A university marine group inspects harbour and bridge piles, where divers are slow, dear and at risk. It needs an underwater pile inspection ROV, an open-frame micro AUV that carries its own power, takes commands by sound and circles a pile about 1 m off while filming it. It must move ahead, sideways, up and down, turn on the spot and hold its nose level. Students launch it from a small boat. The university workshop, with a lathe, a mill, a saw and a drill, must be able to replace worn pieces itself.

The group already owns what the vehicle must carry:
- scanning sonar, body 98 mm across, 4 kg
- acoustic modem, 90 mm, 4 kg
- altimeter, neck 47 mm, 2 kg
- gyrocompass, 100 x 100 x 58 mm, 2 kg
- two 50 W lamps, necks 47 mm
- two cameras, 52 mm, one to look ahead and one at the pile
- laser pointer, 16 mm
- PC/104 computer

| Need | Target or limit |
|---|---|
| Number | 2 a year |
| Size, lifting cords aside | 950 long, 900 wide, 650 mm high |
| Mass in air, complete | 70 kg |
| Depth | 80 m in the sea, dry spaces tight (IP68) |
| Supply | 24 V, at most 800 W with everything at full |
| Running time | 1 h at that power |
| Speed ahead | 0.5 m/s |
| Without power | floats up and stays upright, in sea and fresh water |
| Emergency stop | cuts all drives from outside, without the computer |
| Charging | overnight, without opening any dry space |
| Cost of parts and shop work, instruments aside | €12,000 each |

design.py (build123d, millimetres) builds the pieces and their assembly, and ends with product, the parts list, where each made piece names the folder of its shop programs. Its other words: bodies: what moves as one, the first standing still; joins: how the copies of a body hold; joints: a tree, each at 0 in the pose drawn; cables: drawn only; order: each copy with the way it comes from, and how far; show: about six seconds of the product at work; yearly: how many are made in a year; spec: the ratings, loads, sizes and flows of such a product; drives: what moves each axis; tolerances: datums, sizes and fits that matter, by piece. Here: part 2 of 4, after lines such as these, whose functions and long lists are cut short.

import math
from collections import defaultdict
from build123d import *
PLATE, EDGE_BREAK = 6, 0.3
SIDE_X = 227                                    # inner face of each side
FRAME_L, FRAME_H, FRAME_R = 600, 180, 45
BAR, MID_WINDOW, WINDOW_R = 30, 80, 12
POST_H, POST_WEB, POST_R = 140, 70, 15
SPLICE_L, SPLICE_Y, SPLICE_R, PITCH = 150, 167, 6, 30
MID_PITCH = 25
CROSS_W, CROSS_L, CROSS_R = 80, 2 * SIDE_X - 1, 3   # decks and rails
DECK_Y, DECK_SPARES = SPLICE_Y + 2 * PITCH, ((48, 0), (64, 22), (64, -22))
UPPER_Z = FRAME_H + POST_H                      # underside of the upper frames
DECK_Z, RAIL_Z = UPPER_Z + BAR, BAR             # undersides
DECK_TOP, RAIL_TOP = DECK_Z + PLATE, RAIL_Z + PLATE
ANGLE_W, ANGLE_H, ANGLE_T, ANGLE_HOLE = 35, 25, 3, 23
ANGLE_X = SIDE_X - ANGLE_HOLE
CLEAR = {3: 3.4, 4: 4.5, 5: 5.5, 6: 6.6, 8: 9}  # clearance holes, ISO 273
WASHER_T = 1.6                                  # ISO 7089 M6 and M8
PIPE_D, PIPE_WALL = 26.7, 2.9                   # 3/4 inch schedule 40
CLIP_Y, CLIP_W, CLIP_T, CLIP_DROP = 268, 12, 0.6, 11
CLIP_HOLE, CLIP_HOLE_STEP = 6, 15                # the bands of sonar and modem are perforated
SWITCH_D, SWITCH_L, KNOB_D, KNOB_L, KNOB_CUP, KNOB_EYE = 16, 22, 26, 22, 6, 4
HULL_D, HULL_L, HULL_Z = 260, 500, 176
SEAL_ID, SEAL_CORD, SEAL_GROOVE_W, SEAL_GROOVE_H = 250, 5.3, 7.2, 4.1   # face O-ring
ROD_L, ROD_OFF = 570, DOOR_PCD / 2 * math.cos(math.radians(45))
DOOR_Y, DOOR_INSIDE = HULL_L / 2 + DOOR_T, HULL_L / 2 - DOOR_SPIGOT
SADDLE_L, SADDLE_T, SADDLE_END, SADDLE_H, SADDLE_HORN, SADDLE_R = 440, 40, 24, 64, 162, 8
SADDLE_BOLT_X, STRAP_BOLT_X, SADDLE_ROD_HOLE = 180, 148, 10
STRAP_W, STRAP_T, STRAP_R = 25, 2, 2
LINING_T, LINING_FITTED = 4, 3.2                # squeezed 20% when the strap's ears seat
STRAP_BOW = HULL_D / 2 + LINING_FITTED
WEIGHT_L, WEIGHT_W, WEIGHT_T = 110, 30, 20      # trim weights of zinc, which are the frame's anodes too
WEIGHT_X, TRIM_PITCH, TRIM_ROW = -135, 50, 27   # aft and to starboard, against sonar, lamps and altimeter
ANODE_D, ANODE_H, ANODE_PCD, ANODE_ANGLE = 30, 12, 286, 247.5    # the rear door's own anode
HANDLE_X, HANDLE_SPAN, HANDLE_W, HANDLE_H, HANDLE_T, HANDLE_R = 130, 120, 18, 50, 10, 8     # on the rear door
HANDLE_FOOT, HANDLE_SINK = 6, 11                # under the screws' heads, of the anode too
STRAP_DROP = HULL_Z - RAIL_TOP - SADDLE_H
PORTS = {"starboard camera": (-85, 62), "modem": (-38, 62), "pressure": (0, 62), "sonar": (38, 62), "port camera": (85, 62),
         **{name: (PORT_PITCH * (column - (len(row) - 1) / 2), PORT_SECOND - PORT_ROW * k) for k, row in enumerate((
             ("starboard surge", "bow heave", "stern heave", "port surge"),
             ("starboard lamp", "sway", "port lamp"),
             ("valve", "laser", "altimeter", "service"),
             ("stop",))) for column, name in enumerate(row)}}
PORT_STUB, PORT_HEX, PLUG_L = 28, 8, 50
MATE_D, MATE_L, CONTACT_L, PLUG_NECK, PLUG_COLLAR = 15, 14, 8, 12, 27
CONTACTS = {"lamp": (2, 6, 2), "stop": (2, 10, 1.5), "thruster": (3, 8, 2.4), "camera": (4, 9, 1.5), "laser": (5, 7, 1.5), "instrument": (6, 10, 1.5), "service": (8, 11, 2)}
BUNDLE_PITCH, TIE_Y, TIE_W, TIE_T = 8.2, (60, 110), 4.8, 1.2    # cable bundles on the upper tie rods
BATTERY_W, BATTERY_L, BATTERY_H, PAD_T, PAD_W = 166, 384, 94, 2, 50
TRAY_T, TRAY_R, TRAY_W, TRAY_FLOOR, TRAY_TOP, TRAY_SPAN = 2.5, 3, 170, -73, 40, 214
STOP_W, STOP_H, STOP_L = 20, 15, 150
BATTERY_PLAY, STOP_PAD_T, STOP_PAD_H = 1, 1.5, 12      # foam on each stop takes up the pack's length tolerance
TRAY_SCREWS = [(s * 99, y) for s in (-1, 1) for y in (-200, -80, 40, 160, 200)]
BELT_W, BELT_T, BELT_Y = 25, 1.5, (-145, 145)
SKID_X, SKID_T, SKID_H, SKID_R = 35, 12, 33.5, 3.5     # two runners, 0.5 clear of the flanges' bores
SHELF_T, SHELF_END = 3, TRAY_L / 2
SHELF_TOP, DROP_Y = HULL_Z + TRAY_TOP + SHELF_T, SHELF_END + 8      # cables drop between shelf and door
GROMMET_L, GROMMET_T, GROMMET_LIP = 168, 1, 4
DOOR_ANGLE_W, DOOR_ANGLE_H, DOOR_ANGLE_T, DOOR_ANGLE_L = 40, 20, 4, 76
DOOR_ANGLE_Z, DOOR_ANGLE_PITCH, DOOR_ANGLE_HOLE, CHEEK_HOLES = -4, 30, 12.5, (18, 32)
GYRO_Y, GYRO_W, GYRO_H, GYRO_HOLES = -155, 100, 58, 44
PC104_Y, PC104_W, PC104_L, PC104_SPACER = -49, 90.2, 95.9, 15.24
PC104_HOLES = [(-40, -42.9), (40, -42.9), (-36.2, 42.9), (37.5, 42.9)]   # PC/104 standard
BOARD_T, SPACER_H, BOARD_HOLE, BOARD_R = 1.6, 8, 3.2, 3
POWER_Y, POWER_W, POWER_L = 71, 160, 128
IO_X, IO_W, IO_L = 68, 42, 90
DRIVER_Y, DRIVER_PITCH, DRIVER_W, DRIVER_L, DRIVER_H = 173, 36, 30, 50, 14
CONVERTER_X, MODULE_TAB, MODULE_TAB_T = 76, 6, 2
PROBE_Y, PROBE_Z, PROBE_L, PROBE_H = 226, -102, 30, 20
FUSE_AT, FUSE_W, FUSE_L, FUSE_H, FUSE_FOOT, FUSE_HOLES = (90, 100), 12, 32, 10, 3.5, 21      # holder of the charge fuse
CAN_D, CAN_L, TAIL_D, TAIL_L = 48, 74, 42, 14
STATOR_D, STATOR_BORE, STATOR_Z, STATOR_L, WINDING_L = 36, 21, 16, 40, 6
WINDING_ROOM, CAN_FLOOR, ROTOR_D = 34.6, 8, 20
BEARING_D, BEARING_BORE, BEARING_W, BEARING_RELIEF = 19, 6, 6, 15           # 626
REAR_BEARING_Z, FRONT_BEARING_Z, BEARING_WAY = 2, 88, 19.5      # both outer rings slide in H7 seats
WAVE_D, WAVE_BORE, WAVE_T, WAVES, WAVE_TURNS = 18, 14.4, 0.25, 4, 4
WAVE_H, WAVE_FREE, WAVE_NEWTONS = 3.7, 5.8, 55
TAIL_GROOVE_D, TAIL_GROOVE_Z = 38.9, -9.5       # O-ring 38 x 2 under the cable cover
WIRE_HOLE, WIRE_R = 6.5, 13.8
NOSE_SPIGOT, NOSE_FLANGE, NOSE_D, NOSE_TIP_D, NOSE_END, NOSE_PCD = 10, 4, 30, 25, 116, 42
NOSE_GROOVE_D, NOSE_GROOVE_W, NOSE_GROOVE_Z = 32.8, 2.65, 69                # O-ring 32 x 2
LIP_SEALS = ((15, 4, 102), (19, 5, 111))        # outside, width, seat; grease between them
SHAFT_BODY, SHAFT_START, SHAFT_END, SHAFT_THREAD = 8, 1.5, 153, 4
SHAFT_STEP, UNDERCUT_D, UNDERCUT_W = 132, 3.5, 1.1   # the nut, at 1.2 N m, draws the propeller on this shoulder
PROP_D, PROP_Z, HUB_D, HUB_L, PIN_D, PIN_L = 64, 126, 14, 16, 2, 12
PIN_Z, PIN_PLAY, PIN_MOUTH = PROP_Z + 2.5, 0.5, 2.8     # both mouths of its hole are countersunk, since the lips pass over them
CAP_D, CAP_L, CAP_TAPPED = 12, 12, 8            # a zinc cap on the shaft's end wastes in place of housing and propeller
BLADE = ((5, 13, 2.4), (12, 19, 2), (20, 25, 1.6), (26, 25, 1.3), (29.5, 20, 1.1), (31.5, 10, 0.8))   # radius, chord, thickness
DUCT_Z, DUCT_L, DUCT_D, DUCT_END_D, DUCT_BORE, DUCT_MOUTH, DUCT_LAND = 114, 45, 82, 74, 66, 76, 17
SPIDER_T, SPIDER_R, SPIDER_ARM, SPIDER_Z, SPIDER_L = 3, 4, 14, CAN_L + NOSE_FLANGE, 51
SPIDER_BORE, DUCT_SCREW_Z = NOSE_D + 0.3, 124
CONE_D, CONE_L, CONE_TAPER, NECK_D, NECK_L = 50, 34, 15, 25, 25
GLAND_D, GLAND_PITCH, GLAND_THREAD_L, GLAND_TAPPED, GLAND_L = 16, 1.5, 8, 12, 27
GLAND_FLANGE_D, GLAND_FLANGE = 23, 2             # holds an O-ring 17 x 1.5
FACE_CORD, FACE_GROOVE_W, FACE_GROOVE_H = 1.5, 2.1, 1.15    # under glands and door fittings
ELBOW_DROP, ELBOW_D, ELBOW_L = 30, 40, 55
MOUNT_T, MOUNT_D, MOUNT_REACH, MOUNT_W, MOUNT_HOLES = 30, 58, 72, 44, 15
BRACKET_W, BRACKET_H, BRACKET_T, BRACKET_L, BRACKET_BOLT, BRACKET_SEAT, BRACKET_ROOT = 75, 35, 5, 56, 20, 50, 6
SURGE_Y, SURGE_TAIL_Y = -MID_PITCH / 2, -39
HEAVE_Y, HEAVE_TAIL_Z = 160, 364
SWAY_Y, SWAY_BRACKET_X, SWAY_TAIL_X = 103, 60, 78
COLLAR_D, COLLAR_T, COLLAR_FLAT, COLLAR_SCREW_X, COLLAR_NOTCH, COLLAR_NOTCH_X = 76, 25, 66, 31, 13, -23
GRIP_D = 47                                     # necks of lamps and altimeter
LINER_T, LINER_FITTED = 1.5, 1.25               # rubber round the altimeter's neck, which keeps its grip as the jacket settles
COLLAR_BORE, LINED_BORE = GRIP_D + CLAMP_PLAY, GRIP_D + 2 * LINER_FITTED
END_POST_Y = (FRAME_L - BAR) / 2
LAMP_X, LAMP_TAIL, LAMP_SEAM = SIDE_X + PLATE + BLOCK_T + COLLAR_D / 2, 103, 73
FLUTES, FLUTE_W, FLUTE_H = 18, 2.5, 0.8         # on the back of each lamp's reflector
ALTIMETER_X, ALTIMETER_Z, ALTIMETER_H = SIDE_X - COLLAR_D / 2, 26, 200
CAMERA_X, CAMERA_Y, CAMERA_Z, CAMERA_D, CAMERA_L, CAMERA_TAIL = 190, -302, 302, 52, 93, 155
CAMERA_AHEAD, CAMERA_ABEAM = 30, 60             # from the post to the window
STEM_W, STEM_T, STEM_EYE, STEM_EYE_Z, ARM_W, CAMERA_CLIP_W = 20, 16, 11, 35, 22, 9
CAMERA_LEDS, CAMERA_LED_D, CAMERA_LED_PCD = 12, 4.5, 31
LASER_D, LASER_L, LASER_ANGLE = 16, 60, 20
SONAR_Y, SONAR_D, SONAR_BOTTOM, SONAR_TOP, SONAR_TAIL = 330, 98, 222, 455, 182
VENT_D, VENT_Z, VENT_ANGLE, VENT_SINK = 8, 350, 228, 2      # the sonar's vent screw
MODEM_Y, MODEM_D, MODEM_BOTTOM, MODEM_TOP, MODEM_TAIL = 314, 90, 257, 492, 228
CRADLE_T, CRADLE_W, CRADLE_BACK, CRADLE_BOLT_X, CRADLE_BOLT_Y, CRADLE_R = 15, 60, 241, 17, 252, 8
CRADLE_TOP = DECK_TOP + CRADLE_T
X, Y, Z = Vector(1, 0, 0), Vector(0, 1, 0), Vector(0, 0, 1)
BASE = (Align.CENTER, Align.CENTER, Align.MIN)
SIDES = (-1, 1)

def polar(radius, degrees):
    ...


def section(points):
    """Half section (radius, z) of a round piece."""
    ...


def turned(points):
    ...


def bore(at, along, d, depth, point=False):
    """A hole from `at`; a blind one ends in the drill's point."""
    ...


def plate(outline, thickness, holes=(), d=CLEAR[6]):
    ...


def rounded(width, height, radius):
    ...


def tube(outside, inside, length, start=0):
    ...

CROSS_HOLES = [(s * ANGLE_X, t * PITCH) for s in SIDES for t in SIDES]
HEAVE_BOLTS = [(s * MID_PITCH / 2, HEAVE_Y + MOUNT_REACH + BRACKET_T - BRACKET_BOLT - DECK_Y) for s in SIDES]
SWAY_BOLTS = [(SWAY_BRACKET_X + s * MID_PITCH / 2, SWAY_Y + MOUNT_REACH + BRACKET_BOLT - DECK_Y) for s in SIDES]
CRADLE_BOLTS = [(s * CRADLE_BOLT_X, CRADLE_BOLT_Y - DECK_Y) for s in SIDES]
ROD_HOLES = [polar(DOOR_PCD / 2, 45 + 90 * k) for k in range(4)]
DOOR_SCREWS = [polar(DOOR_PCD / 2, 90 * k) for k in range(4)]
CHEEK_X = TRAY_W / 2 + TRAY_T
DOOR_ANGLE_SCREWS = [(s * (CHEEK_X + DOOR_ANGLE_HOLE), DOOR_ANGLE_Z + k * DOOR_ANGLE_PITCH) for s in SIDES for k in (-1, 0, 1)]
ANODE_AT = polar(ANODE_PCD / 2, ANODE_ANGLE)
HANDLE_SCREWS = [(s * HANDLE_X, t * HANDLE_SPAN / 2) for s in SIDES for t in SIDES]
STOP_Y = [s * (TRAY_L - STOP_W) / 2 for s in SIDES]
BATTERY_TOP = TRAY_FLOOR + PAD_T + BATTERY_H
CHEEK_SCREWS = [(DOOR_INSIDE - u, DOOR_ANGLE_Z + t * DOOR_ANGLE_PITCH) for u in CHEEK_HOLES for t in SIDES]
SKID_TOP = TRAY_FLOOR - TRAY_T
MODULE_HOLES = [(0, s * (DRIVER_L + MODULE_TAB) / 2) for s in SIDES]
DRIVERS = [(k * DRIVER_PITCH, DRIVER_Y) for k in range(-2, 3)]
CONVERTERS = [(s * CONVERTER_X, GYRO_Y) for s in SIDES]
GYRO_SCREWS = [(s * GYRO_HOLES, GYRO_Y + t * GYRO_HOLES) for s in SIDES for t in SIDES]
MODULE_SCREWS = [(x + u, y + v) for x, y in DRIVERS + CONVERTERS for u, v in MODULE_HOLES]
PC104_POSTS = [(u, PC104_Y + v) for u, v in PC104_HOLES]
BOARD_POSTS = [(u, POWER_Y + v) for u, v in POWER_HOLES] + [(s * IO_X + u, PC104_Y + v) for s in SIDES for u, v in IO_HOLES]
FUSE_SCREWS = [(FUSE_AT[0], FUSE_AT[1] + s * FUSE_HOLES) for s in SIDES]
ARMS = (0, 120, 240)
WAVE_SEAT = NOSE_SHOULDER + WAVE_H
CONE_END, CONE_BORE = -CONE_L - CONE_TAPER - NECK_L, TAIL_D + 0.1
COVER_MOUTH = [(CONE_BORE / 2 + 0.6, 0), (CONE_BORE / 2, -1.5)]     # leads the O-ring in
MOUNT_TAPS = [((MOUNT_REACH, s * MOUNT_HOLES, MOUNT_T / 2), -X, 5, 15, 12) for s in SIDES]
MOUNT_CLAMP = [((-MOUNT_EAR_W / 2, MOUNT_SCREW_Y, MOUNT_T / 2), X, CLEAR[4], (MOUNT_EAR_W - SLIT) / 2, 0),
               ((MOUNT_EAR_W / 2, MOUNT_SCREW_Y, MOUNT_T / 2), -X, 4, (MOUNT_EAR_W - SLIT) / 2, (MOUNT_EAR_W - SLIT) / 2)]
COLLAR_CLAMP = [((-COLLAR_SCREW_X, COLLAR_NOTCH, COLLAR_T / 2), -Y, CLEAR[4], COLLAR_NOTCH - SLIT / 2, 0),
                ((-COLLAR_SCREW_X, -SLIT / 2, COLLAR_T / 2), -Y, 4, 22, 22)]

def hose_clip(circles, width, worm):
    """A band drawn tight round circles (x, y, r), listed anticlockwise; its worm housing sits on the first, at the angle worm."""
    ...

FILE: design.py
def make_rack_clip():
    z = -PIPE_D / 2 - CLIP_DROP
    return hose_clip([(0, 0, PIPE_D / 2), (-PLATE / 2, z + 0.02, 0.05), (PLATE / 2, z + 0.02, 0.05)], CLIP_W, 90)


def cradle_clip(centre, d):
    x, y = CRADLE_W / 2 - CRADLE_R, CRADLE_BACK - centre + CRADLE_R
    with BuildPart() as piece:
        add(hose_clip([(0, 0, d / 2), (-x, y, CRADLE_R), (x, y, CRADLE_R)], CLIP_W, 0))
        add([bore((0, 0, 0), (*polar(1, a), 0), CLIP_HOLE, d) for a in range(CLIP_HOLE_STEP, 180 + 3 * CLIP_HOLE_STEP, CLIP_HOLE_STEP)], mode=Mode.SUBTRACT)
    return piece.part


def make_sonar_clip():
    return cradle_clip(SONAR_Y, SONAR_D)


def make_modem_clip():
    return cradle_clip(MODEM_Y, MODEM_D)


EYE_CHORD = STEM_EYE_Z - math.sqrt(STEM_EYE ** 2 - CAMERA_CLIP_W ** 2) / 2
EYE_EDGES = [(s * STEM_W / 2, EYE_CHORD, 0.05) for s in (1, -1)]
LASER_AT = polar((CAMERA_D + LASER_D) / 2, -LASER_ANGLE)


def make_camera_clip():
    return hose_clip([(0, 0, CAMERA_D / 2), *EYE_EDGES], CAMERA_CLIP_W, 180)


def make_laser_clip():
    return hose_clip([(0, 0, CAMERA_D / 2), (*LASER_AT, LASER_D / 2), *EYE_EDGES], CAMERA_CLIP_W, 180)


# ================================================================ bought: thruster
def make_stator():
    z0, z1, r = STATOR_Z, STATOR_Z + STATOR_L, STATOR_D / 2 - 0.02
    return turned([(STATOR_BORE / 2, z0), (11.5, z0), (11.5, z0 - WINDING_L), (16.5, z0 - WINDING_L), (16.5, z0), (r, z0),
                   (r, z1), (16.5, z1), (16.5, z1 + WINDING_L), (11.5, z1 + WINDING_L), (11.5, z1), (STATOR_BORE / 2, z1)])


def make_rotor():
    return tube(ROTOR_D, SHAFT_BODY + 0.04, STATOR_L, STATOR_Z)


def make_bearing_inner():
    return tube(10.2, BEARING_BORE, BEARING_W)


def make_bearing_outer():
    return tube(BEARING_D, 10.4, BEARING_W)


def make_wave_washer():
    lap = 0.05
    pitch = (WAVE_H + 0.3 - lap) / WAVE_TURNS
    swing = (pitch + lap - WAVE_T) / 2
    with BuildPart() as piece:
        for turn in range(WAVE_TURNS):
            wave = [(a / WAVES, turn * pitch + swing * (1 + math.sin(math.radians(a + 180 * turn)))) for a in range(0, 360 * WAVES, 30)]
            with BuildLine(mode=Mode.PRIVATE) as rims:
                for d in (WAVE_BORE, WAVE_D):
                    Spline(*[(*polar(d / 2, a), z) for a, z in wave], periodic=True)
            add(Solid.extrude(Face.make_surface_from_curves(*rims.edges()), Z * WAVE_T))
    return piece.part


def lip_seal(d, width, _):
    """The lip faces the water; the rubber case is 0.2 over its seat."""
    r, shaft = d / 2 + 0.1, BEARING_BORE / 2
    return turned([(shaft + 0.6, 0), (r, 0), (r, width), (r - 1.3, width), (r - 1.3, 1.2), (shaft + 1.6, 1.2),
                   (shaft + 1.2, width - 0.5), (shaft - 0.15, width - 0.5), (shaft - 0.15, width - 1.2)])


def make_inner_seal():
    return lip_seal(*LIP_SEALS[0])


def make_outer_seal():
    return lip_seal(*LIP_SEALS[1])


def propeller(hand):
    """Four blades, pitch equal to the diameter. The step in the hub's bore seats on the shaft's shoulder; the pin, free in its slot, carries torque only."""
    with BuildPart() as blade:
        for r, chord, thickness in BLADE:
            slope = hand * math.degrees(math.atan2(PROP_D, 2 * math.pi * r))
            with BuildSketch(Plane((r, 0, PROP_Z + HUB_L / 2), x_dir=(0, *polar(1, slope)), z_dir=X)):
                with BuildLine():
                    ThreePointArc((-chord / 2, 0), (0, thickness / 2), (chord / 2, 0))
                    ThreePointArc((chord / 2, 0), (0, -thickness / 2), (-chord / 2, 0))
                make_face()
        loft()
    with BuildPart() as piece:
        with Locations((0, 0, PROP_Z)):
            Cylinder(HUB_D / 2, HUB_L, align=BASE)
        with PolarLocations(0, 4):
            add(blade.part)
        add([bore((0, 0, PROP_Z), Z, BEARING_BORE + 0.03, SHAFT_STEP - PROP_Z), bore((0, 0, PROP_Z), Z, SHAFT_THREAD + 0.1, HUB_L)], mode=Mode.SUBTRACT)
        with Locations((0, 0, PROP_Z)):
            Box(PIN_L + 0.4, PIN_D + 0.04, PIN_Z + PIN_D / 2 + PIN_PLAY - PROP_Z, align=BASE, mode=Mode.SUBTRACT)
    return piece.part


def make_right_propeller():
    return propeller(1)


def make_left_propeller():
    return propeller(-1)


def make_propeller_anode():
    with BuildPart() as piece:
        revolve(section([(0, 0), (CAP_D / 2, 0), (CAP_D / 2, CAP_L / 2), (CAP_D / 4, CAP_L), (0, CAP_L)]), Axis.Z)
        add(bore((0, 0, 0), Z, SHAFT_THREAD, CAP_TAPPED), mode=Mode.SUBTRACT)
    return piece.part


def make_cable_elbow():
    with BuildPart() as piece:
        revolve(section([(0, 0), (CONE_D / 2, 0), (CONE_D / 2, -18), (ELBOW_D / 2 - 0.5, -ELBOW_DROP), (0, -ELBOW_DROP)]), Axis.Z)
        with Locations((0, 0, -ELBOW_DROP)):
            Sphere(ELBOW_D / 2)
        add(Plane((0, 0, -ELBOW_DROP), z_dir=X) * turned([(0, 0), (ELBOW_D / 2 - 1, 0), (ELBOW_D / 2 - 1, 32), (NECK_D / 2, 40), (NECK_D / 2, ELBOW_L), (0, ELBOW_L)]))
        revolve(section([(0, 0), *COVER_MOUTH, (CONE_BORE / 2, -17), (15, -ELBOW_DROP), (10, -ELBOW_DROP - 10), (0, -ELBOW_DROP - 10)]), Axis.Z, mode=Mode.SUBTRACT)
        add([bore((0, 0, -ELBOW_DROP), X, GLAND_D, ELBOW_L), bore((0, 0, -ELBOW_DROP), X, 26, 30)], mode=Mode.SUBTRACT)
    return piece.part


def face_groove(stud):
    return tube(stud + 1 + 2 * FACE_GROOVE_W, stud + 1, FACE_GROOVE_H)


def make_gland():
    with BuildPart() as piece:
        revolve(section([(3, -GLAND_THREAD_L), (GLAND_D / 2, -GLAND_THREAD_L), (GLAND_D / 2, 0), (GLAND_FLANGE_D / 2, 0), (GLAND_FLANGE_D / 2, GLAND_FLANGE),
                         (7, GLAND_FLANGE), (7, GLAND_FLANGE + 4), (4.5, GLAND_L), (3, GLAND_L)]), Axis.Z)
        with BuildSketch(Plane.XY.offset(GLAND_FLANGE)):
            RegularPolygon(19 / 2, 6, major_radius=False)
            Circle(3, mode=Mode.SUBTRACT)
        extrude(amount=4)
        add(face_groove(GLAND_D), mode=Mode.SUBTRACT)
    return piece.part


# ================================================================ bought: instruments
def make_lamp_body():
    r = GRIP_D / 2
    with BuildPart() as piece:
        revolve(section([(0, -LAMP_TAIL), (8, -LAMP_TAIL), (15, 6 - LAMP_TAIL), (16, -28), (19, -26), (19, -16), (r, -15), (r, 17), (0, 17)]), Axis.Z)
        add(tube(GRIP_D, 29, 1.2, -LAMP_SEAM), mode=Mode.SUBTRACT)      # where the cable's boot meets it
    return piece.part


def make_lamp_reflector():
    bowl = [(21, 17), (26, 24), (32, 35), (36, 49)]
    flute = extrude(section([(18, 17), *[(r + FLUTE_H, z) for r, z in bowl], (18, 49)]), FLUTE_W / 2, both=True)
    with BuildPart() as piece:
        revolve(section([(0, 17), *bowl, (0, 49)]), Axis.Z)
        with PolarLocations(0, FLUTES):
            add(flute)
    return piece.part


def make_lamp_mirror():
    """Reflector face and bulb."""
    return turned([(0, 49), (25, 49), (25, 58), (16, 52), (7, 51), (7, 70), (4, 75), (0, 76)])


def make_lamp_cowl():
    with BuildPart() as piece:
        revolve(section([(26, 49), (40, 49), (41, 51), (40, 76), (37, 100), (36, 102), (34, 102), (36.5, 76), (37, 54), (26, 54)]), Axis.Z)
        with Locations((0, 0, 74)):
            with PolarLocations(38, 12):
                Box(10, 12, 4, mode=Mode.SUBTRACT)
    return piece.part


def make_lamp_glass():
    with BuildPart() as piece:
        with Locations((0, 0, 49)):
            Cylinder(26, 40, align=BASE)
        fillet(piece.edges().sort_by(Axis.Z)[-1], 22)
        add(make_lamp_mirror(), mode=Mode.SUBTRACT)
    return piece.part


def make_camera_housing():
    r = CAMERA_D / 2
    return turned([(0, -CAMERA_L), (r - 1, -CAMERA_L), (r, 1 - CAMERA_L), (r, -1.5), (r - 1.5, 0), (r - 5, 0), (r - 5, -5), (0, -5)])


def make_camera_window():
    """The lens, and a ring of LEDs round it."""
    with BuildPart() as piece:
        revolve(section([(0, -5), (CAMERA_D / 2 - 5, -5), (CAMERA_D / 2 - 5, -2), (9, -2), (8, -1), (0, -1)]), Axis.Z)
        with Locations((0, 0, -2)):
            with PolarLocations(CAMERA_LED_PCD / 2, CAMERA_LEDS):
                Cone(CAMERA_LED_D / 2, CAMERA_LED_D / 4, 1.5, align=BASE)
    return piece.part


def make_camera_tail():
    z = -CAMERA_L
    return turned([(0, z), (23, z), (23, z - 10), (21, z - 11), (21, z - 16), (18, z - 17), (16, z - 36), (8, z - 44), (5, -CAMERA_TAIL), (0, -CAMERA_TAIL)])


def make_camera_band():
    """Crimped round the cable's boot."""
    return tube(43.6, 42, 4, -CAMERA_L - 15.5)


def make_laser():
    r = LASER_D / 2
    return turned([(0, -LASER_L), (3, -LASER_L), (r, 8 - LASER_L), (r, 0), (r - 3, 0), (r - 3, -2), (0, -2)])


VENT = Plane((*polar(SONAR_D / 2 - VENT_SINK, VENT_ANGLE), VENT_Z), z_dir=(*polar(1, VENT_ANGLE), 0))


def make_sonar_body():
    r, z = SONAR_D / 2, SONAR_BOTTOM
    with BuildPart() as piece:
        revolve(section([(0, SONAR_TAIL), (6, SONAR_TAIL), (8, 194), (15, 196), (18, z - 10), (19, z - 10), (19, z), (r - 3, z), (r + 4, z + 10), (r + 4, z + 32),
                         (r, z + 35), (r, CRADLE_TOP), (r + 5, CRADLE_TOP), (r + 5, CRADLE_TOP + 24), (r + 2, CRADLE_TOP + 29), (0, CRADLE_TOP + 29)]), Axis.Z)
        with Locations((-32, 0, z - 8)):
            Cylinder(11, 8, align=BASE)
        add([bore((*polar(r + 2.5, a), h), (*polar(1, a), 0), 5, 5) for a in range(0, 360, 30) for h in (z + 20, CRADLE_TOP + 12)], mode=Mode.SUBTRACT)
        add(VENT * turned([(0, 0), (VENT_D / 2, 0), (VENT_D / 2, 2 * VENT_SINK), (0, 2 * VENT_SINK)]), mode=Mode.SUBTRACT)
    return piece.part


def make_sonar_vent():
    with BuildPart() as piece:
        with BuildSketch(VENT):
            Circle(VENT_D / 2)
        extrude(amount=2 * VENT_SINK)
        with BuildSketch(VENT.offset(2 * VENT_SINK)):
            Rectangle(VENT_D, 1)
        extrude(amount=-1, mode=Mode.SUBTRACT)
    return piece.part


def make_sonar_ring():
    """Under the connector's flange."""
    return tube(39, 36, 3, SONAR_BOTTOM - 13)


def make_sonar_boot():
    with BuildPart() as piece:
        with Locations((0, 0, CRADLE_TOP + 29)):
            Cylinder(SONAR_D / 2 + 1, SONAR_TOP - CRADLE_TOP - 29, align=BASE)
        fillet(piece.edges().sort_by(Axis.Z)[-1], 7)
    return piece.part


def make_modem_housing():
    r, z = MODEM_D / 2, MODEM_BOTTOM
    return turned([(0, MODEM_TAIL), (6, MODEM_TAIL), (11, z - 18), (11, z), (r - 3, z), (r, z + 3), (r, CRADLE_TOP), (r + 11, CRADLE_TOP),
                   (r + 11, 436), (r + 7, 440), (0, 440)])


def make_modem_transducer():
    with BuildPart() as piece:
        with Locations((0, 0, 440)):
            Cylinder(27, MODEM_TOP - 440, align=BASE)
        fillet(piece.edges().sort_by(Axis.Z)[-1], 10)
    return piece.part


def make_altimeter():
    r = GRIP_D / 2
    return turned([(0, 0), (32, 0), (35, 3), (35, 95), (r, 108), (r, 168), (11, 170), (11, 188), (5, ALTIMETER_H), (0, ALTIMETER_H)])


def make_stop_switch():
    """A potted reed contact, closed only while its magnet is on."""
    with BuildPart() as piece:
        with BuildSketch():
            RegularPolygon(19 / 2, 6, major_radius=False)
        extrude(amount=PORT_HEX)
        revolve(section([(0, -PORT_STUB), (6, -PORT_STUB), (6, 0), (SWITCH_D / 2, 0), (SWITCH_D / 2, SWITCH_L - 1), (SWITCH_D / 2 - 1, SWITCH_L), (0, SWITCH_L)]), Axis.Z)
    return piece.part


KNOB_START = SWITCH_L - KNOB_CUP
KNOB_EYE_Z = KNOB_START + KNOB_L - KNOB_EYE - 1


def make_stop_magnet():
    """Its cup is shallow and flared, so that the lanyard peels it off from any side."""
    r, cup, end = KNOB_D / 2, SWITCH_D / 2 + 0.2, KNOB_START + KNOB_L
    with BuildPart() as piece:
        revolve(section([(0, SWITCH_L), (cup, SWITCH_L), (cup + 2, KNOB_START), (r, KNOB_START), (r, end - 2), (r - 2, end), (0, end)]), Axis.Z)
        add(bore((-r, 0, KNOB_EYE_Z), X, KNOB_EYE, KNOB_D), mode=Mode.SUBTRACT)
    return piece.part


def make_strap_lining():
    with BuildPart() as piece:
        add(tube(2 * STRAP_BOW, 2 * (STRAP_BOW - LINING_T), STRAP_W, -STRAP_W / 2))
        split(bisect_by=Plane.ZX)
    return piece.part


def make_collar_lining():
    return tube(LINED_BORE, LINED_BORE - 2 * LINER_T, COLLAR_T)


def make_cable_tie():
    """Round a tie rod and five cables."""
    r = BUNDLE_PITCH + 4
    with BuildPart() as piece:
        add(tube(2 * (r + TIE_T), 2 * r, TIE_W, -TIE_W / 2))
        with Locations((r + TIE_T / 2, 0)):
            Box(3, 5, TIE_W + 1.5, align=(Align.MIN, Align.CENTER, Align.CENTER))
    return piece.part


def make_cable_tag():
    """A flag wrapped round a cable."""
    with BuildPart() as piece:
        with BuildSketch():
            Circle(4.2)
            Rectangle(40, 1, align=(Align.MIN, Align.CENTER))
            Circle(3.5, mode=Mode.SUBTRACT)
        extrude(amount=10, both=True)
    return piece.part


# ================================================================ bought: door fittings
def bulkhead(top):
    """M12 x 1 stud, hexagon with an O-ring groove, and what stands outside."""
    with BuildPart() as piece:
        with BuildSketch():
            RegularPolygon(19 / 2, 6, major_radius=False)
        extrude(amount=PORT_HEX)
        revolve(section([(0, -PORT_STUB), (6, -PORT_STUB), (6, PORT_HEX), *top, (0, top[-1][1])]), Axis.Z)
        add(face_groove(12), mode=Mode.SUBTRACT)
    return piece.part


def contacts(kind, z, play=0):
    count, circle, pin = CONTACTS[kind]
    return [bore((*polar(circle / 2, 360 * k / (count + 1)), z), -Z, pin + play, CONTACT_L + 10 * play) for k in range(count)]


def make_connector(kind):
    with BuildPart() as piece:
        add(bulkhead([(MATE_D / 2, PORT_HEX), (MATE_D / 2, PORT_HEX + MATE_L)]))
        add(contacts(kind, PORT_HEX + MATE_L, 0.05), mode=Mode.SUBTRACT)
    return piece.part


def make_pressure_transducer():
    return bulkhead([(9, PORT_HEX), (9, PORT_HEX + 10), (7, PORT_HEX + 12)])


def make_test_valve():
    return bulkhead([(5, PORT_HEX), (5, PORT_HEX + 2), (8, PORT_HEX + 2), (8, PORT_HEX + 12)])


def make_locking_sleeve():
    """Its lip draws the plug's collar home."""
    lip = PLUG_NECK / 2 + 0.1
    return turned([(MATE_D / 2, 1), (11, 1), (11, 26), (9, 30), (lip, 30), (lip, PLUG_COLLAR), (MATE_D / 2, PLUG_COLLAR)])


def make_plug(kind):
    r = MATE_D / 2 - 0.6
    with BuildPart() as piece:
        revolve(section([(0, MATE_L), (r, MATE_L), (r, PLUG_COLLAR), (PLUG_NECK / 2, PLUG_COLLAR), (PLUG_NECK / 2, 36), (4.5, PLUG_L), (0, PLUG_L)]), Axis.Z)
        add(contacts(kind, MATE_L))
    return piece.part


def screw_seats(points, height):
    return [cut for x, y in points for cut in (bore((x, y, 0), Z, CLEAR[6], height), bore((x, y, HANDLE_FOOT), Z, HANDLE_SINK, height))]


def make_door_handle():
    with BuildPart() as piece:
        with BuildSketch(Plane.XZ) as bridge:
            Rectangle(HANDLE_SPAN + HANDLE_W, HANDLE_H, align=BASE[1:])
            Rectangle(HANDLE_SPAN - HANDLE_W, HANDLE_H - HANDLE_T, align=BASE[1:], mode=Mode.SUBTRACT)
            fillet([v for v in bridge.vertices() if v.Y > 1], HANDLE_R)
        extrude(amount=HANDLE_W / 2, both=True)
        add(screw_seats([(s * HANDLE_SPAN / 2, 0) for s in SIDES], HANDLE_H), mode=Mode.SUBTRACT)
    return piece.part


def make_door_anode():
    with BuildPart() as piece:
        Cone(ANODE_D / 2, ANODE_D / 2 - 2, ANODE_H, align=BASE)
        add(screw_seats([(0, 0)], ANODE_H), mode=Mode.SUBTRACT)
    return piece.part


def make_trim_weight():
    return plate(rounded(WEIGHT_L, WEIGHT_W, CROSS_R), WEIGHT_T, [(s * TRIM_PITCH / 2, 0) for s in SIDES])


# ================================================================ bought: inside the hull
def make_battery():
    with BuildPart() as piece:
        Box(BATTERY_W, BATTERY_L, BATTERY_H, align=BASE)
        fillet(piece.edges().filter_by(Axis.Y), 4)
    return piece.part


def make_battery_pad():
    """Foam tape laid across the tray's floor and up its walls."""
    height = BATTERY_H - 10
    with BuildPart() as piece:
        with BuildSketch(Plane.XZ) as lining:
            Rectangle(TRAY_W, height, align=BASE[1:])
            fillet(lining.vertices().group_by(Axis.Y)[0], TRAY_R)
            with Locations((0, PAD_T)):
                Rectangle(TRAY_W - 2 * PAD_T, height, align=BASE[1:], mode=Mode.SUBTRACT)
        extrude(amount=PAD_W / 2, both=True)
    return piece.part


def make_stop_pad():
    """At its free thickness."""
    with BuildPart() as piece:
        Box(STOP_L, STOP_PAD_T, STOP_PAD_H, align=(Align.CENTER, Align.MIN, Align.MAX))
    return piece.part


def make_shelf_grommet():
    """Edging strip where the cables drop behind the shelf."""
    with BuildPart() as piece:
        with BuildSketch(Plane.YZ):
            with Locations((GROMMET_T, -GROMMET_T)):
                Rectangle(GROMMET_LIP + GROMMET_T, SHELF_T + 2 * GROMMET_T, align=(Align.MAX, Align.MIN))
            Rectangle(GROMMET_LIP, SHELF_T, align=(Align.MAX, Align.MIN), mode=Mode.SUBTRACT)
        extrude(amount=GROMMET_L / 2, both=True)
    return piece.part


def make_battery_belt():
    width, height = TRAY_W + 2 * TRAY_T, BATTERY_TOP - TRAY_FLOOR + TRAY_T
    with BuildPart() as piece:
        with BuildSketch(Plane.XZ) as loop:
            Rectangle(width + 2 * BELT_T, height + 2 * BELT_T)
            fillet(loop.vertices().group_by(Axis.Y)[0], TRAY_R + TRAY_T + BELT_T)
        with BuildSketch(Plane.XZ, mode=Mode.PRIVATE) as room:
            Rectangle(width, height)
            fillet(room.vertices().group_by(Axis.Y)[0], TRAY_R + TRAY_T)
        extrude(amount=BELT_W / 2, both=True)
        extrude(room.sketch, BELT_W / 2, both=True, mode=Mode.SUBTRACT)
    return piece.part


def make_gyrocompass():
    with BuildPart() as piece:
        add(plate(rounded(GYRO_W, GYRO_W, 5), MODULE_TAB_T, [(x, y - GYRO_Y) for x, y in GYRO_SCREWS], CLEAR[3]))
        with BuildSketch() as case:
            Rectangle(GYRO_W - 4, GYRO_W - 4)
            chamfer(case.vertices(), 20)
        extrude(amount=GYRO_H)
        chamfer(piece.edges().group_by(Axis.Z)[-1], 4)
    return piece.part


def module(fins):
    """A potted module on a base plate with two lugs."""
    with BuildPart() as piece:
        add(plate(rounded(DRIVER_W, DRIVER_L + 2 * MODULE_TAB + 2, 3), MODULE_TAB_T, MODULE_HOLES, CLEAR[3]))
        Box(DRIVER_W, DRIVER_L - 2, DRIVER_H, align=BASE)
        with Locations((0, 0, DRIVER_H)):
            with GridLocations(4, 0, fins, 1):
                Box(1.5, DRIVER_L - 18, 4, align=BASE)
    return piece.part


def make_motor_driver():
    return module(7)


def make_converter():
    return module(5)


def make_charge_fuse():
    """A holder with two lugs, and the blade fuse that stands in it."""
    with BuildPart() as piece:
        add(plate(rounded(FUSE_W, 2 * FUSE_HOLES + 8, 3), FUSE_FOOT, [(0, s * FUSE_HOLES) for s in SIDES], CLEAR[3]))
        Box(FUSE_W, FUSE_L, FUSE_H, align=BASE)
        Box(3.8, 11, FUSE_H + 8, align=BASE)
    return piece.part


def pc104(parts):
    with BuildPart() as piece:
        add(plate(rounded(PC104_W, PC104_L, 1), BOARD_T, PC104_HOLES, BOARD_HOLE))
        for x, y, width, length, height in parts:
            with Locations((x, y, BOARD_T)):
                Box(width, length, height, align=BASE)
    return piece.part


def make_processor_card():
    return pc104([(0, -40, 66, 10, PC104_SPACER), (0, 5, 36, 36, 9), (-36, 5, 8, 50, 8), (36, 5, 8, 50, 8)])


def make_serial_card():
    return pc104([(0, -40, 66, 10, 9), (-12, 0, 16, 16, 2), (14, 0, 14, 14, 2), (0, 40, 56, 8, 9), (-38, 0, 8, 40, 9), (38, 0, 8, 40, 9)])


def make_leak_probe():
    return plate(rounded(PROBE_L, PROBE_H, 3), MODULE_TAB_T, [(0, 0)], CLEAR[3])


def spacer(height):
    """Hexagon spacer M3, male and female."""
    with BuildPart() as piece:
        with BuildSketch():
            RegularPolygon(5 / 2, 6, major_radius=False)
        extrude(amount=height)
        add(bore((0, 0, 0), -Z, 3, 6))
        add(bore((0, 0, height), -Z, 3, 6), mode=Mode.SUBTRACT)
    return piece.part


# ================================================================ bought: standard fasteners
HEADS = {"ISO7380": {3: (5.7, 1.65), 4: (7.6, 2.2), 5: (9.5, 2.75), 6: (10.5, 3.3)}, "ISO4762": {3: (5.5, 3), 4: (7, 4), 5: (8.5, 5), 6: (10, 6)}, "ISO10642": {6: (13.4, 3.7)}}
KEYS = {"ISO7380": {3: 2, 4: 2.5, 5: 3, 6: 4}, "ISO4762": {3: 2.5, 4: 3, 5: 4, 6: 5}, "ISO10642": {6: 4}}
NUTS = {4: (7, 3.2, 5), 6: (10, 5.2, 7), 8: (13, 6.8, 9.2), 12: (18, 6, 6)}   # across flats, hexagon, overall
SCREWS = {"Frame screw": ("ISO7380", 6, 20), "Angle screw": ("ISO7380", 6, 25), "Cradle screw": ("ISO7380", 6, 30), "Block screw": ("ISO7380", 6, 35),
          "Post screw, thread lock": ("ISO7380", 6, 16), "Saddle screw": ("ISO4762", 6, 40), "Strap screw": ("ISO4762", 6, 80), "Door screw": ("ISO10642", 6, 30),
          "Mount screw, thread lock": ("ISO7380", 5, 16), "Chassis screw": ("ISO7380", 5, 12), "Handle screw": ("ISO4762", 6, 16), "Pinch screw, thread lock": ("ISO4762", 4, 20),
          "Skid screw": ("ISO4762", 4, 30), "Tray screw": ("ISO7380", 4, 12), "Nose screw, thread lock": ("ISO4762", 3, 12), "Duct screw": ("ISO7380", 3, 10), "Board screw": ("ISO7380", 3, 6)}


def make_screw(name):
    standard, d, length = SCREWS[name]
    across, height = HEADS[standard][d]
    r, top = across / 2, height * (standard != "ISO10642")
    head = {"ISO7380": [(d / 2, 0), (r, 0), (r, 0.15 * height), (0.9 * r, 0.4 * height), (0.7 * r, 0.75 * height), (0.46 * r, height)],
            "ISO4762": [(d / 2, 0), (r, 0), (r, 0.9 * height), (0.9 * r, height)],
            "ISO10642": [(d / 2, -height), (r, 0)]}[standard]
    with BuildPart() as piece:
        revolve(section([(0, -length), (0.4 * d, -length), (d / 2, 0.1 * d - length), *head, (0, top)]), Axis.Z)
        with BuildSketch(Plane.XY.offset(top)):
            RegularPolygon(KEYS[standard][d] / 2, 6, major_radius=False)
        extrude(amount=-0.55 * height, mode=Mode.SUBTRACT)
    return piece.part


def make_nut(d):
    flats, hexagon, overall = NUTS[d]
    with BuildPart() as piece:
        with BuildSketch():
            RegularPolygon(flats / 2, 6, major_radius=False)
        extrude(amount=hexagon)
        Cylinder(0.46 * flats, overall, align=BASE)
        Hole(d / 2)
    return piece.part


def make_o_ring(inside, cord):
    with BuildPart() as piece:
        Torus((inside + cord) / 2, cord / 2)
    return piece.part


def make_tie_rod():
    return turned([(0, -ROD_L), (3.4, -ROD_L), (4, 0.6 - ROD_L), (4, 0), (0, 0)])


def make_pin(d, length):
    return turned([(0, 0), (0.4 * d, 0), (d / 2, 0.1 * d), (d / 2, length - 0.1 * d), (0.4 * d, length), (0, length)])


# ================================================================ where each copy lies, and the order of assembly
PLACES, JOINS, ORDER, ROTORS, THRUSTERS = defaultdict(list), [], [], {}, {}
NUT_OF = {4: "Tray nut", 6: "Frame nut"}

def at(origin, z=Z, x=None):
    return Location(Plane(origin, x_dir=x, z_dir=z))


def corner(origin, x, y):
    return at(origin, x.cross(y), x)


def listed(v):
    return [round(c, 3) + 0.0 for c in v]


def place(name, location):
    PLACES[name].append(location)
    return f"{name}-{len(PLACES[name])}"


def put(steps, name, locations, way=None, travel=40, **how):
    """Places copies that go in together, and gives their names."""
    copies = [place(name, location) for location in (locations if isinstance(locations, list) else [locations])]
    steps.append({"put": copies, **({} if way is None else {"from": listed(way), "travel": travel}), **how})
    return copies if isinstance(locations, list) else copies[0]


def put_unit(steps, names, location, way, travel):
    """The parts of one bought unit."""
    copies = [place(name, location) for name in names]
    steps.append({"put": copies, "from": listed(way), "travel": travel})
    return copies


def put_group(steps, name, own, way, travel):
    steps += [{"group": name, "steps": own}, {"put": ["@" + name], **({} if way is None else {"from": listed(way), "travel": travel})}]


def screw(steps, name, points, way, grip=None):
    """Screws whose heads lie at the points, and their lock nuts beyond the grip. Those whose names say so get thread lock."""
    _, d, length = SCREWS[name]
    put(steps, name, [at(p, way) for p in points], way, length + 2)
    if grip:
        put(steps, NUT_OF[d], [at(Vector(p) - way * grip, -way) for p in points], -way, length - grip + 2)


def join(how, a, *others):
    JOINS.extend([a, b, how] for b in others)


def build_side(s):
    steps, out, inner, outer = [], X * s, s * SIDE_X, s * (SIDE_X + PLATE)
    low, high = min(inner, outer), FRAME_H + POST_H
    put(steps, "Side frame", at((low, 0, FRAME_H / 2), X, -Y))
    for level in (FRAME_H, high):
        if level == FRAME_H:
            put(steps, "Side post", [at((low + PLATE * (t < 0), t * SPLICE_Y, FRAME_H + POST_H / 2), X * t, Y * t) for t in SIDES], Z)
        else:
            put(steps, "Side frame", at((low, 0, high + FRAME_H / 2), X, Y), Z)
        put(steps, "Splice plate", [at((outer, t * SPLICE_Y, level), out, Y) for t in SIDES], out)
    rows = [(FRAME_H - BAR / 2, (-2, 0, 2)), (FRAME_H + BAR / 2, (-2, 0, 2)), (high - BAR / 2, (-2, -1, 1, 2)), (high + BAR / 2, (-2, -1))]
    face = outer + s * PLATE
    screw(steps, "Frame screw", [(face, t * (SPLICE_Y + k * PITCH), z) for z, columns in rows for k in columns for t in SIDES], out, 2 * PLATE)
    put(steps, "Corner angle", [corner((inner, t * y, z), -out, -Z) for y, z in ((SPLICE_Y, RAIL_Z), (DECK_Y, DECK_Z)) for t in SIDES], -out)
    screw(steps, "Angle screw", [(face, t * (DECK_Y - k * PITCH), high + BAR / 2) for k in (0, 1) for t in SIDES], out, 2 * PLATE + ANGLE_T)
    screw(steps, "Frame screw", [(outer, t * y, z) for t in SIDES for y, z in ((DECK_Y + PITCH, high + BAR / 2), (SPLICE_Y - PITCH, BAR / 2), (SPLICE_Y + PITCH, BAR / 2))], out, PLATE + ANGLE_T)
    put(steps, "Thruster bracket", corner((outer, SURGE_Y, SURGE_FOOT), out, Z), out)
    screw(steps, "Frame screw", [(outer + s * BRACKET_T, SURGE_Y + t * MID_PITCH / 2, high + BAR / 2) for t in SIDES], out, PLATE + BRACKET_T)
    if s < 0:                                       # two more trim weights, on the lower frame's stern post and top bar
        for y, z, along in ((END_POST_Y, FRAME_H / 2, Z), (0, FRAME_H - BAR / 2, Y)):
            put(steps, "Trim weight", at((inner, y, z), -out, along), -out)
            screw(steps, "Block screw", [Vector(outer, y, z) + along * t * TRIM_PITCH / 2 for t in SIDES], out, PLATE + WEIGHT_T)
    return steps


SURGE_FOOT, SURGE_X = UPPER_Z + BAR / 2 - BRACKET_BOLT, SIDE_X + PLATE + BRACKET_SEAT


def build_frame(steps):
    put_group(steps, "starboard side", build_side(-1), None, 0)
    put(steps, "Rail", at((0, -SPLICE_Y, RAIL_Z), Z, X), Z, 20)
    own, under = [], RAIL_Z - WEIGHT_T
    put(own, "Rail", at((0, SPLICE_Y, RAIL_Z), Z, X))
    put(own, "Trim weight", [Pos(WEIGHT_X, SPLICE_Y + t * TRIM_ROW, under) for t in SIDES], -Z)      # on bare metal
    screw(own, "Block screw", [(WEIGHT_X + s * TRIM_PITCH / 2, SPLICE_Y + t * TRIM_ROW, under) for s in SIDES for t in SIDES], -Z, WEIGHT_T + PLATE)
    put_group(steps, "stern rail", own, X, 60)
    for s in SIDES:
        if s > 0:
            put_group(steps, "port side", build_side(s), X, 80)
        screw(steps, "Frame screw", [(s * ANGLE_X, t * SPLICE_Y + k * PITCH, RAIL_TOP) for t in SIDES for k in SIDES], Z, PLATE + ANGLE_T)
    put(steps, "Saddle", [at((0, t * SPLICE_Y + SADDLE_T / 2, RAIL_TOP), -Y, X) for t in SIDES], Z, 60)
    feet = [Vector(s * SADDLE_BOLT_X, t * SPLICE_Y, RAIL_TOP + SADDLE_END) for s in SIDES for t in SIDES]
    put(steps, "Saddle washer", [Pos(foot) for foot in feet], Z)
    screw(steps, "Saddle screw", [foot + Z * WASHER_T for foot in feet], Z, WASHER_T + SADDLE_END + PLATE)


def hull_end(t):
    return at((0, t * HULL_L / 2, HULL_Z), Y * t, X * -t)


def build_hull(steps):
    own = []
    body = put(own, "Hull tube", at((0, 0, HULL_Z), Y, X))
    for t in SIDES:
        join("glue", body, put(own, "Hull flange", hull_end(t), Y * t))     # solvent cement
    put_group(steps, "hull", own, Z, 520)
    for t in SIDES:
        own, home = [], at((0, t * SPLICE_Y, HULL_Z), -Y, X)
        join("glue", put(own, "Hull strap", home), put(own, "Strap lining", home, -Y))      # self-adhesive
        put_group(steps, "bow strap" if t < 0 else "stern strap", own, Z, 220)
    top = HULL_Z - STRAP_DROP + STRAP_T
    screw(steps, "Strap screw", [(s * STRAP_BOLT_X, t * SPLICE_Y, top) for s in SIDES for t in SIDES], Z, top - RAIL_Z)
    for t in SIDES:
        put(steps, "Door seal", hull_end(t) * Pos(0, 0, SEAL_CORD / 2 - SEAL_GROOVE_H), Y * t)
        if t > 0:
            put_group(steps, "chassis", build_chassis(), Y, HULL_L)
        else:
            put(steps, "Front door", hull_end(t), -Y)
        screw(steps, "Door screw", [(u, t * DOOR_Y, HULL_Z + v) for u, v in DOOR_SCREWS], Y * t)
    put(steps, "Tie rod", [at((u, ROD_L / 2, HULL_Z + v), Y) for u, v in ROD_HOLES], -Y, ROD_L)
    for t in SIDES:
        put(steps, "Rod washer", [at((u, t * DOOR_Y, HULL_Z + v), Y * t) for u, v in ROD_HOLES], Y * t)
        put(steps, "Rod nut", [at((u, t * (DOOR_Y + WASHER_T), HULL_Z + v), Y * t) for u, v in ROD_HOLES], Y * t)


FITTINGS = {"pressure": "Pressure transducer", "valve": "Test valve"}
PLUGGED = {"thruster": ("starboard surge", "bow heave", "stern heave", "sway", "port surge"), "lamp": ("starboard lamp", "port lamp"),
           "camera": ("starboard camera", "port camera"), "laser": ("laser",), "instrument": ("sonar", "modem", "altimeter"), "service": ("service",), "stop": ("stop",)}
MATES = {kind: ("Bulkhead connector", "Cable plug") if kind == "thruster" else (f"{kind.title()} connector", f"{kind.title()} plug") for kind in PLUGGED}
FACE_SEAL_Z = FACE_GROOVE_H - FACE_CORD / 2


def port(name, y=DOOR_Y):
    return Vector(PORTS[name][0], y, HULL_Z + PORTS[name][1])


PROBE = Vector(SKID_X - SKID_T / 2, PROBE_Y, HULL_Z + PROBE_Z)


def build_chassis():
    steps, under = [], HULL_Z + TRAY_TOP
    put(steps, "Rear door", hull_end(1))
    put(steps, "Port seal", [at(port(name, DOOR_Y + FACE_SEAL_Z), Y) for name in PORTS], Y)
    for kind, names in PLUGGED.items():
        put(steps, MATES[kind][0], [at(port(name), Y, X) for name in names], Y)
    for name, piece in FITTINGS.items():
        put(steps, piece, at(port(name), Y, X), Y)
    put(steps, "Port nut", [at(port(name, DOOR_INSIDE), -Y, X) for name in PORTS], -Y)
    put(steps, "Door handle", [at((s * HANDLE_X, DOOR_Y, HULL_Z), Y, Z) for s in SIDES], Y)
    put(steps, "Door anode", at((ANODE_AT[0], DOOR_Y, HULL_Z + ANODE_AT[1]), Y), Y)       # on bare metal
    screw(steps, "Handle screw", [(x, DOOR_Y + HANDLE_FOOT, HULL_Z + z) for x, z in (*HANDLE_SCREWS, ANODE_AT)], Y)

    tray, runner, floor = [], [], HULL_Z + TRAY_FLOOR
    put(tray, "Battery tray", Pos(0, 0, HULL_Z))
    for s in SIDES:
        put(tray, "Door angle", corner((s * CHEEK_X, DOOR_INSIDE, HULL_Z + DOOR_ANGLE_Z), -Y, X * s), X * s)
        screw(tray, "Tray screw", [(s * (CHEEK_X + DOOR_ANGLE_T), y, HULL_Z + z) for y, z in CHEEK_SCREWS], X * s, DOOR_ANGLE_T + TRAY_T)
    put(tray, "Tray skid", at((-SKID_X - SKID_T / 2, 0, HULL_Z + SKID_TOP), X, Y), -Z)
    put(runner, "Tray skid", at((SKID_X - SKID_T / 2, 0, HULL_Z + SKID_TOP), X, Y))
    put(runner, "Leak probe", at(PROBE, -X, Y), -X)
    screw(runner, "Duct screw", [PROBE - X * MODULE_TAB_T], -X)
    put_group(tray, "port runner", runner, -Z, 40)
    put(tray, "Battery stop", [Pos(0, y, floor) for y in STOP_Y], Z, 120)
    screw(tray, "Skid screw", [(s * SKID_X, y, floor + STOP_H) for s in SIDES for y in STOP_Y], Z)
    join("glue", "Battery tray-1", *put(tray, "Battery pad", [Pos(0, y, floor) for y in BELT_Y], Z, 120))
    for number, (s, y) in enumerate(zip(SIDES, STOP_Y), 1):
        join("glue", f"Battery stop-{number}", put(tray, "Stop pad", at((0, y - s * STOP_W / 2, floor + STOP_H), Z, X * -s), Y * -s))
    put(tray, "Battery", Pos(0, 0, floor + PAD_T), Z, 120)
    put(tray, "Battery belt", [Pos(0, y, HULL_Z + (BATTERY_TOP + SKID_TOP) / 2) for y in BELT_Y], in_place="threaded")
    put(tray, "Electronics shelf", Pos(0, 0, under), Z)
    join("glue", "Electronics shelf-1", put(tray, "Shelf grommet", Pos(0, SHELF_END, under), Y, 10))
    screw(tray, "Tray screw", [(x, y, SHELF_TOP) for x, y in TRAY_SCREWS], Z, SHELF_T + TRAY_T)
    put_group(steps, "tray", tray, -Y, 40)
    screw(steps, "Chassis screw", [(x, DOOR_INSIDE - DOOR_ANGLE_T, HULL_Z + z) for x, z in DOOR_ANGLE_SCREWS], -Y)

    put(steps, "Gyrocompass", Pos(0, GYRO_Y, SHELF_TOP), Z)
    put(steps, "Motor driver", [Pos(x, y, SHELF_TOP) for x, y in DRIVERS], Z)
    for name, (x, y) in zip(("Computer converter", "Instrument converter"), CONVERTERS):
        put(steps, name, Pos(x, y, SHELF_TOP), Z)
    screw(steps, "Board screw", [(x, y, SHELF_TOP + MODULE_TAB_T) for x, y in GYRO_SCREWS + MODULE_SCREWS], Z)
    put(steps, "Charge fuse", Pos(*FUSE_AT, SHELF_TOP), Z)
    screw(steps, "Board screw", [(x, y, SHELF_TOP + FUSE_FOOT) for x, y in FUSE_SCREWS], Z)
    put(steps, "Board spacer", [Pos(x, y, SHELF_TOP) for x, y in BOARD_POSTS + PC104_POSTS], Z)
    level = SHELF_TOP + SPACER_H
    put(steps, "Power board", Pos(0, POWER_Y, level), Z)
    put(steps, "Interface board", [Pos(s * IO_X, PC104_Y, level) for s in SIDES], Z)
    screw(steps, "Board screw", [(x, y, level + BOARD_T) for x, y in BOARD_POSTS], Z)
    put(steps, "Processor card", Pos(0, PC104_Y, level), Z)
    put(steps, "Stack spacer", [Pos(x, y, level + BOARD_T) for x, y in PC104_POSTS], Z)
    put(steps, "Serial card", Pos(0, PC104_Y, level + BOARD_T + PC104_SPACER), Z)
    screw(steps, "Board screw", [(x, y, level + 2 * BOARD_T + PC104_SPACER) for x, y in PC104_POSTS], Z)
    return steps


def build_decks(steps):
    for t, cradle_name, centre in ((-1, "Sonar cradle", SONAR_Y), (1, "Modem cradle", MODEM_Y)):
        own = []

        def on_deck(points, rise):
            return [(t * u, t * (DECK_Y + v), DECK_TOP + rise) for u, v in points]

        put(own, "Deck", at((0, t * DECK_Y, DECK_Z), Z, X * t))
        put(own, "Thruster bracket", corner((0, t * (HEAVE_Y + MOUNT_REACH + BRACKET_T), DECK_TOP), Z, Y * -t), Z)
        if t > 0:
            put(own, "Thruster bracket", corner((SWAY_BRACKET_X, SWAY_Y + MOUNT_REACH, DECK_TOP), Z, Y), Z)
        screw(own, "Frame screw", on_deck(HEAVE_BOLTS + SWAY_BOLTS * (t > 0), BRACKET_T), Z, PLATE + BRACKET_T)
        put(own, cradle_name, at((0, t * centre, DECK_TOP), Z, X * t), Z)
        screw(own, "Cradle screw", on_deck(CRADLE_BOLTS, CRADLE_T), Z, PLATE + CRADLE_T)
        put_group(steps, "bow deck" if t < 0 else "stern deck", own, Z, 160)
        if t < 0:
            put(steps, "Camera arm", [at((s * ANGLE_X, -DECK_Y, DECK_TOP + PLATE * (s < 0)), Z * s, X * s) for s in SIDES], Z)
            screw(steps, "Angle screw", on_deck(CROSS_HOLES, PLATE), Z, 2 * PLATE + ANGLE_T)
        else:
            screw(steps, "Frame screw", on_deck(CROSS_HOLES, 0), Z, PLATE + ANGLE_T)


def build_thruster(steps, name, tail, axis, foot, mount_z, spin, cover, hand, ear=1):
    """axis points to the duct and foot to the bracket; spin turns the thruster in its mount; cover is the way an elbow points, or None."""
    own, rotor, nose = [], [], []
    home = at(tail, axis, foot) * Rot(0, 0, spin)

    def spot(x, y, z):
        return (home * Pos(x, y, z)).position

    def radial(degrees):
        return spot(*polar(1, degrees), 0) - spot(0, 0, 0)

    can = put(own, "Thruster can", home)
    stator = put(own, "Motor stator", home, axis, CAN_L)
    join("glue", can, stator)                       # retaining compound, as on the rotor
    shaft = put(rotor, "Propeller shaft", home)
    magnets = put(rotor, "Motor rotor", home, -axis, CAN_L)
    join("glue", shaft, magnets)
    turning = [shaft, magnets]
    for z, way in ((REAR_BEARING_Z, -axis), (FRONT_BEARING_Z, axis)):
        inner, _ = put_unit(rotor, ("Bearing inner ring", "Bearing outer ring"), home * Pos(0, 0, z), way, CAN_L)
        turning.append(inner)
        join("press", shaft, inner)
    put_group(own, name + " rotor", rotor, axis, CAN_L + 6)
    housing = put(nose, "Thruster nose", home)
    put(nose, "Wave washer", home * Pos(0, 0, WAVE_SEAT) * Rot(180, 0, 0), -axis)      # stuck in with grease; the nose then slides on by hand
    put(nose, "Nose seal", home * Pos(0, 0, NOSE_GROOVE_Z), -axis, 20)
    for seal, (_, _, z) in zip(("Inner lip seal", "Outer lip seal"), LIP_SEALS):
        join("press", housing, put(nose, seal, home * Pos(0, 0, z), axis, 20))
    put_group(own, name + " nose", nose, axis, 100)
    put(own, "Duct spider", home * Pos(0, 0, SPIDER_Z), axis, 80)
    screw(own, "Nose screw, thread lock", [spot(*polar(NOSE_PCD / 2, a), SPIDER_Z + SPIDER_T) for a in ARMS], axis)
    turning.append(put(own, "Drive pin", at(spot(-PIN_L / 2, 0, PIN_Z), radial(0)), -radial(0), 16))
    turning.append(put(own, hand + " propeller", home, axis))
    turning.append(put(own, "Propeller nut", home * Pos(0, 0, PROP_Z + HUB_L), axis, 14))
    turning.append(put(own, "Propeller anode", home * Pos(0, 0, PROP_Z + HUB_L + NUTS[SHAFT_THREAD][2]), axis, 14))     # locked against the nut, since the shaft reverses
    put(own, "Duct", home, axis, 50)
    for a in ARMS:
        screw(own, "Duct screw", [spot(*polar(DUCT_D / 2 + SPIDER_T, a), DUCT_SCREW_Z)], radial(a))
    seat = at(Vector(tail) + axis * (mount_z - ear * MOUNT_T / 2), axis * ear, foot)
    join("clamp", can, put(own, "Thruster mount", seat, -axis, 90))
    screw(own, "Pinch screw, thread lock", [(seat * Pos(MOUNT_CLAMP[0][0])).position], -foot)
    put(own, "Cover seal", home * Pos(0, 0, TAIL_GROOVE_Z), -axis, 20)
    if cover is None:                               # the O-ring seals either cover, and epoxy outside it holds it on
        join("glue", can, put(own, "Cable cone", home, -axis, 20))
        exit_at, exit_way = spot(0, 0, CONE_END), -axis
    else:
        join("glue", can, put(own, "Cable elbow", at(tail, axis, cover), -axis, 20))
        exit_at, exit_way = spot(0, 0, -ELBOW_DROP) + cover * ELBOW_L, cover
    put(own, "Gland seal", at(exit_at + exit_way * FACE_SEAL_Z, exit_way), exit_way, 12)
    put(own, "Cable gland", at(exit_at, exit_way), exit_way, 12)
    way_out = [-foot * 10, X * math.copysign(100, tail[0])] if foot == Z else [-foot * 60, Z * 200]
    steps += [{"group": name, "steps": own}, {"put": ["@" + name], "path": [listed(move) for move in way_out]}]
    screw(steps, "Mount screw, thread lock", [(seat * Pos(tap[0])).position + foot * BRACKET_T for tap in MOUNT_TAPS], foot)
    ROTORS[name] = turning
    lead = [(spot(-WIRE_R, 0, z), -axis) for z in (STATOR_Z - WINDING_L, 1 - TAIL_L)] + [(exit_at - exit_way * NECK_L, exit_way)]
    THRUSTERS[name] = {"at": Vector(tail), "axis": axis, "by": [stator, magnets], "lead": lead, "exit": exit_at + exit_way * GLAND_L}


def build_thrusters(steps):
    heave_mount = DECK_TOP + BRACKET_SEAT - HEAVE_TAIL_Z
    build_thruster(steps, "bow heave", (0, -HEAVE_Y, HEAVE_TAIL_Z), Z, -Y, heave_mount, 120, -X, "Right")
    build_thruster(steps, "stern heave", (0, HEAVE_Y, HEAVE_TAIL_Z), Z, Y, heave_mount, -120, X, "Left")
    build_thruster(steps, "sway", (SWAY_TAIL_X, SWAY_Y, DECK_TOP + BRACKET_SEAT), -X, Y, SWAY_TAIL_X - SWAY_BRACKET_X, 180, None, "Right")
    for s, name, hand in ((-1, "starboard surge", "Right"), (1, "port surge", "Left")):
        build_thruster(steps, name, (s * SURGE_X, SURGE_TAIL_Y, SURGE_FOOT - MOUNT_REACH), Y, Z, SURGE_Y - SURGE_TAIL_Y, 0, None, hand, s)


def pinch(steps, seat, unit, grip):
    """Draws a collar shut on its instrument."""
    join("clamp", unit, grip)
    screw(steps, "Pinch screw, thread lock", [(seat * Pos(COLLAR_CLAMP[0][0])).position], Plane(seat).y_dir)


CAMERAS = {"starboard camera": (Vector(-CAMERA_X, CAMERA_Y, CAMERA_Z), -Y, CAMERA_AHEAD), "port camera": (Vector(CAMERA_X, CAMERA_Y, CAMERA_Z), X, CAMERA_ABEAM)}
LASER_FACE = Vector(-CAMERA_X - LASER_AT[0], CAMERA_Y - CAMERA_AHEAD, CAMERA_Z + LASER_AT[1])
